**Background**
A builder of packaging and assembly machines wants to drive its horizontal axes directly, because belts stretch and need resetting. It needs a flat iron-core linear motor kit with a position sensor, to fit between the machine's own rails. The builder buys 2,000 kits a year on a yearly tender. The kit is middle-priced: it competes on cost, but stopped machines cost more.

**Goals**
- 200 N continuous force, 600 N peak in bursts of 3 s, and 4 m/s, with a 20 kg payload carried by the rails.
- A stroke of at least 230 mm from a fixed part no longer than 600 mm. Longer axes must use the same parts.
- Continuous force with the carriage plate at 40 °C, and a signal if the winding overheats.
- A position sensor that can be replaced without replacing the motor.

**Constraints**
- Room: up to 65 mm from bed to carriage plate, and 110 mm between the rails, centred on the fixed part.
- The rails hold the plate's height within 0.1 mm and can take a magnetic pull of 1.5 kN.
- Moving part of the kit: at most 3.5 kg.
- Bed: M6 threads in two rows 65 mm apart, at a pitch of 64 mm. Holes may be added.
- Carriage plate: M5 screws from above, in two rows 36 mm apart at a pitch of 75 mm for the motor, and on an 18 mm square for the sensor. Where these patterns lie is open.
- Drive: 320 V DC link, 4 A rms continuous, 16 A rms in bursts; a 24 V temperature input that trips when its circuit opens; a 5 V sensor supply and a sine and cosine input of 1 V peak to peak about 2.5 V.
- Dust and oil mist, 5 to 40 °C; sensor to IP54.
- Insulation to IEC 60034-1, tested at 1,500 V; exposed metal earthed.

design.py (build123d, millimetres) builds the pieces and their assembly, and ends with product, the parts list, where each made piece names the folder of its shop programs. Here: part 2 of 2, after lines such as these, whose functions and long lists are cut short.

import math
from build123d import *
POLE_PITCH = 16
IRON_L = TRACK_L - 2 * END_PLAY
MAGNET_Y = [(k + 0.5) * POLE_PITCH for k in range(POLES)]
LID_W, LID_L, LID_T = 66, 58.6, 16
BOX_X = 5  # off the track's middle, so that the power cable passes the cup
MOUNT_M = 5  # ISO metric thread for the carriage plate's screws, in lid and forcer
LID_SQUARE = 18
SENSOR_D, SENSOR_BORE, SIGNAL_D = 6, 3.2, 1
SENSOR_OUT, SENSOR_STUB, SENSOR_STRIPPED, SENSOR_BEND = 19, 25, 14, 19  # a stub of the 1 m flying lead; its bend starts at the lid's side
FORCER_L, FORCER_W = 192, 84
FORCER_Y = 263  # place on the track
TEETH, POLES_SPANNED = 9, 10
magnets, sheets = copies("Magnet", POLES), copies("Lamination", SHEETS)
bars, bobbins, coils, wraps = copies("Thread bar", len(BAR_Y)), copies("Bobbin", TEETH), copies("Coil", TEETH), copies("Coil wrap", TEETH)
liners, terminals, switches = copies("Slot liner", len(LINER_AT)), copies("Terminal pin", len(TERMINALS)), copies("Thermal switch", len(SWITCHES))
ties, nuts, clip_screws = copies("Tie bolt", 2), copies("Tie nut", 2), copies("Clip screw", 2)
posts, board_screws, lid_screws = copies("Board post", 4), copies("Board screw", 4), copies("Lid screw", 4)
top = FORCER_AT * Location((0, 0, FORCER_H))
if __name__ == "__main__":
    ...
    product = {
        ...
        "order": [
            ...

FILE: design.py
            *[{"group": f"wound bobbin {k + 1}", "steps": [
                {"put": [bobbins[k]]},
                {"put": terminals[2 * k:2 * k + 2], "from": [0, 0, 1], "travel": 10},
                {"put": [coils[k]], "in_place": "wound"},
                {"put": [wraps[k]], "in_place": "wound"},
                {"put": [liners[2 * k]], "from": [0, 1, 0], "travel": 10},
                {"put": [liners[2 * k + 1]], "from": [0, -1, 0], "travel": 10},
            ]} for k in range(TEETH)],
            {"group": "power lead", "steps": [{"put": ["Power cable-1"]}, {"put": ["Cable ferrule-1"], "from": [0, 1, 0], "travel": 15}]},
            {"group": "forcer", "steps": [
                {"put": sheets[:1]},
                *[{"put": [name], "from": [1, 0, 0], "travel": 10} for name in sheets[1:]],
                {"put": bars, "from": [1, 0, 0], "travel": 55},
                {"put": ties, "from": [-1, 0, 0], "travel": 60},
                {"put": nuts, "from": [1, 0, 0], "travel": 15},
                *[{"put": [f"@wound bobbin {k + 1}"], "from": [0, 0, -1], "travel": 40} for k in range(TEETH)],
                {"put": switches, "from": [-1, 0, 0], "travel": 20},
                {"put": ["Winding board-1"], "from": [0, 0, 1], "travel": 20},  # all 21 joints are soldered from above
                {"put": ["@power lead"], "from": [0, -1, 0], "travel": 20},
                {"put": ["Earth lug-1"], "from": [-1, 0, 0], "travel": 15},
                {"put": ["Earth screw-1"], "from": [-1, 0, 0], "travel": 25},
                {"put": ["Forcer body-1"], "from": [0, 0, 1], "travel": 50},
            ]},
            {"group": "board", "steps": [{"put": ["Sensor board-1"]}, {"put": ["Socket-1"], "from": [0, 0, 1], "travel": 10}]},
            # The sleeve goes on first; then the braid is folded back, and the cores get their contacts
            {"group": "sensor lead", "steps": [{"put": ["Sensor cable-1"]}, {"put": ["Cable sleeve-1"], "from": [1, 0, 0], "travel": 30}]},
            {"group": "cup", "steps": [{"put": ["Sensor cup-1"]}, {"put": ["Gasket-1"], "from": [0, 0, 1], "travel": 10}]},
            {"group": "sensor box", "steps": [
                {"put": ["Sensor lid-1"]},
                {"put": ["@sensor lead"], "from": [-1, 0, 0], "travel": 30},
                {"put": ["Cable clip-1"], "from": [0, 0, -1], "travel": 15},
                {"put": clip_screws, "from": [0, 0, -1], "travel": 15},
                {"put": posts, "from": [0, 0, -1], "travel": 15},
                {"put": ["@board"], "from": [0, 0, -1], "travel": 20},
                {"put": board_screws, "from": [0, 0, -1], "travel": 15},
                {"put": ["Plug-1"], "from": [0, -1, 0], "travel": 20},  # the contacts click into it outside the box; then the trimmers are set in a known field
                {"put": ["@cup"], "from": [0, 0, -1], "travel": 30},
                {"put": lid_screws, "from": [0, 0, 1], "travel": 30},
            ]},
            {"put": ["@forcer"], "from": [0, 1, 0], "travel": 360},
            {"put": ["@sensor box"], "from": [0, 0, 1], "travel": 50},
        ],
        "show": [{"move": {"travel": 150}, "seconds": 1.2}, {"move": {"travel": -105}, "seconds": 1.4}, {"move": {"travel": -20}, "seconds": 0.7},
                 {"move": {"travel": 65}, "seconds": 0.7}, {"move": {"travel": 150}, "seconds": 0.7}, {"move": {"travel": 0}, "seconds": 1.2}],
        "spec": {
            "grams": 6500,
            "size": [IRON_L, (FORCER_W + LID_W + SENSOR_D) / 2 + SENSOR_OUT - BOX_X, top.position.Z],
            "mates": [["Sensor lid-1", f"M{MOUNT_M}"], ["Sensor lid-1", f"holes {LID_SQUARE}"], *([name, f"M{MOUNT_M}"] for name in bars)],
            "loads": [{"on": name, "newtons": 150, "way": [0, 0, 1]} for name, y in zip(magnets, MAGNET_Y) if abs(y - FORCER_Y) < POLES_SPANNED * POLE_PITCH / 2],  # 1.5 kN in all, a bound on the magnets' pull of 1.1 kN
        },
    }
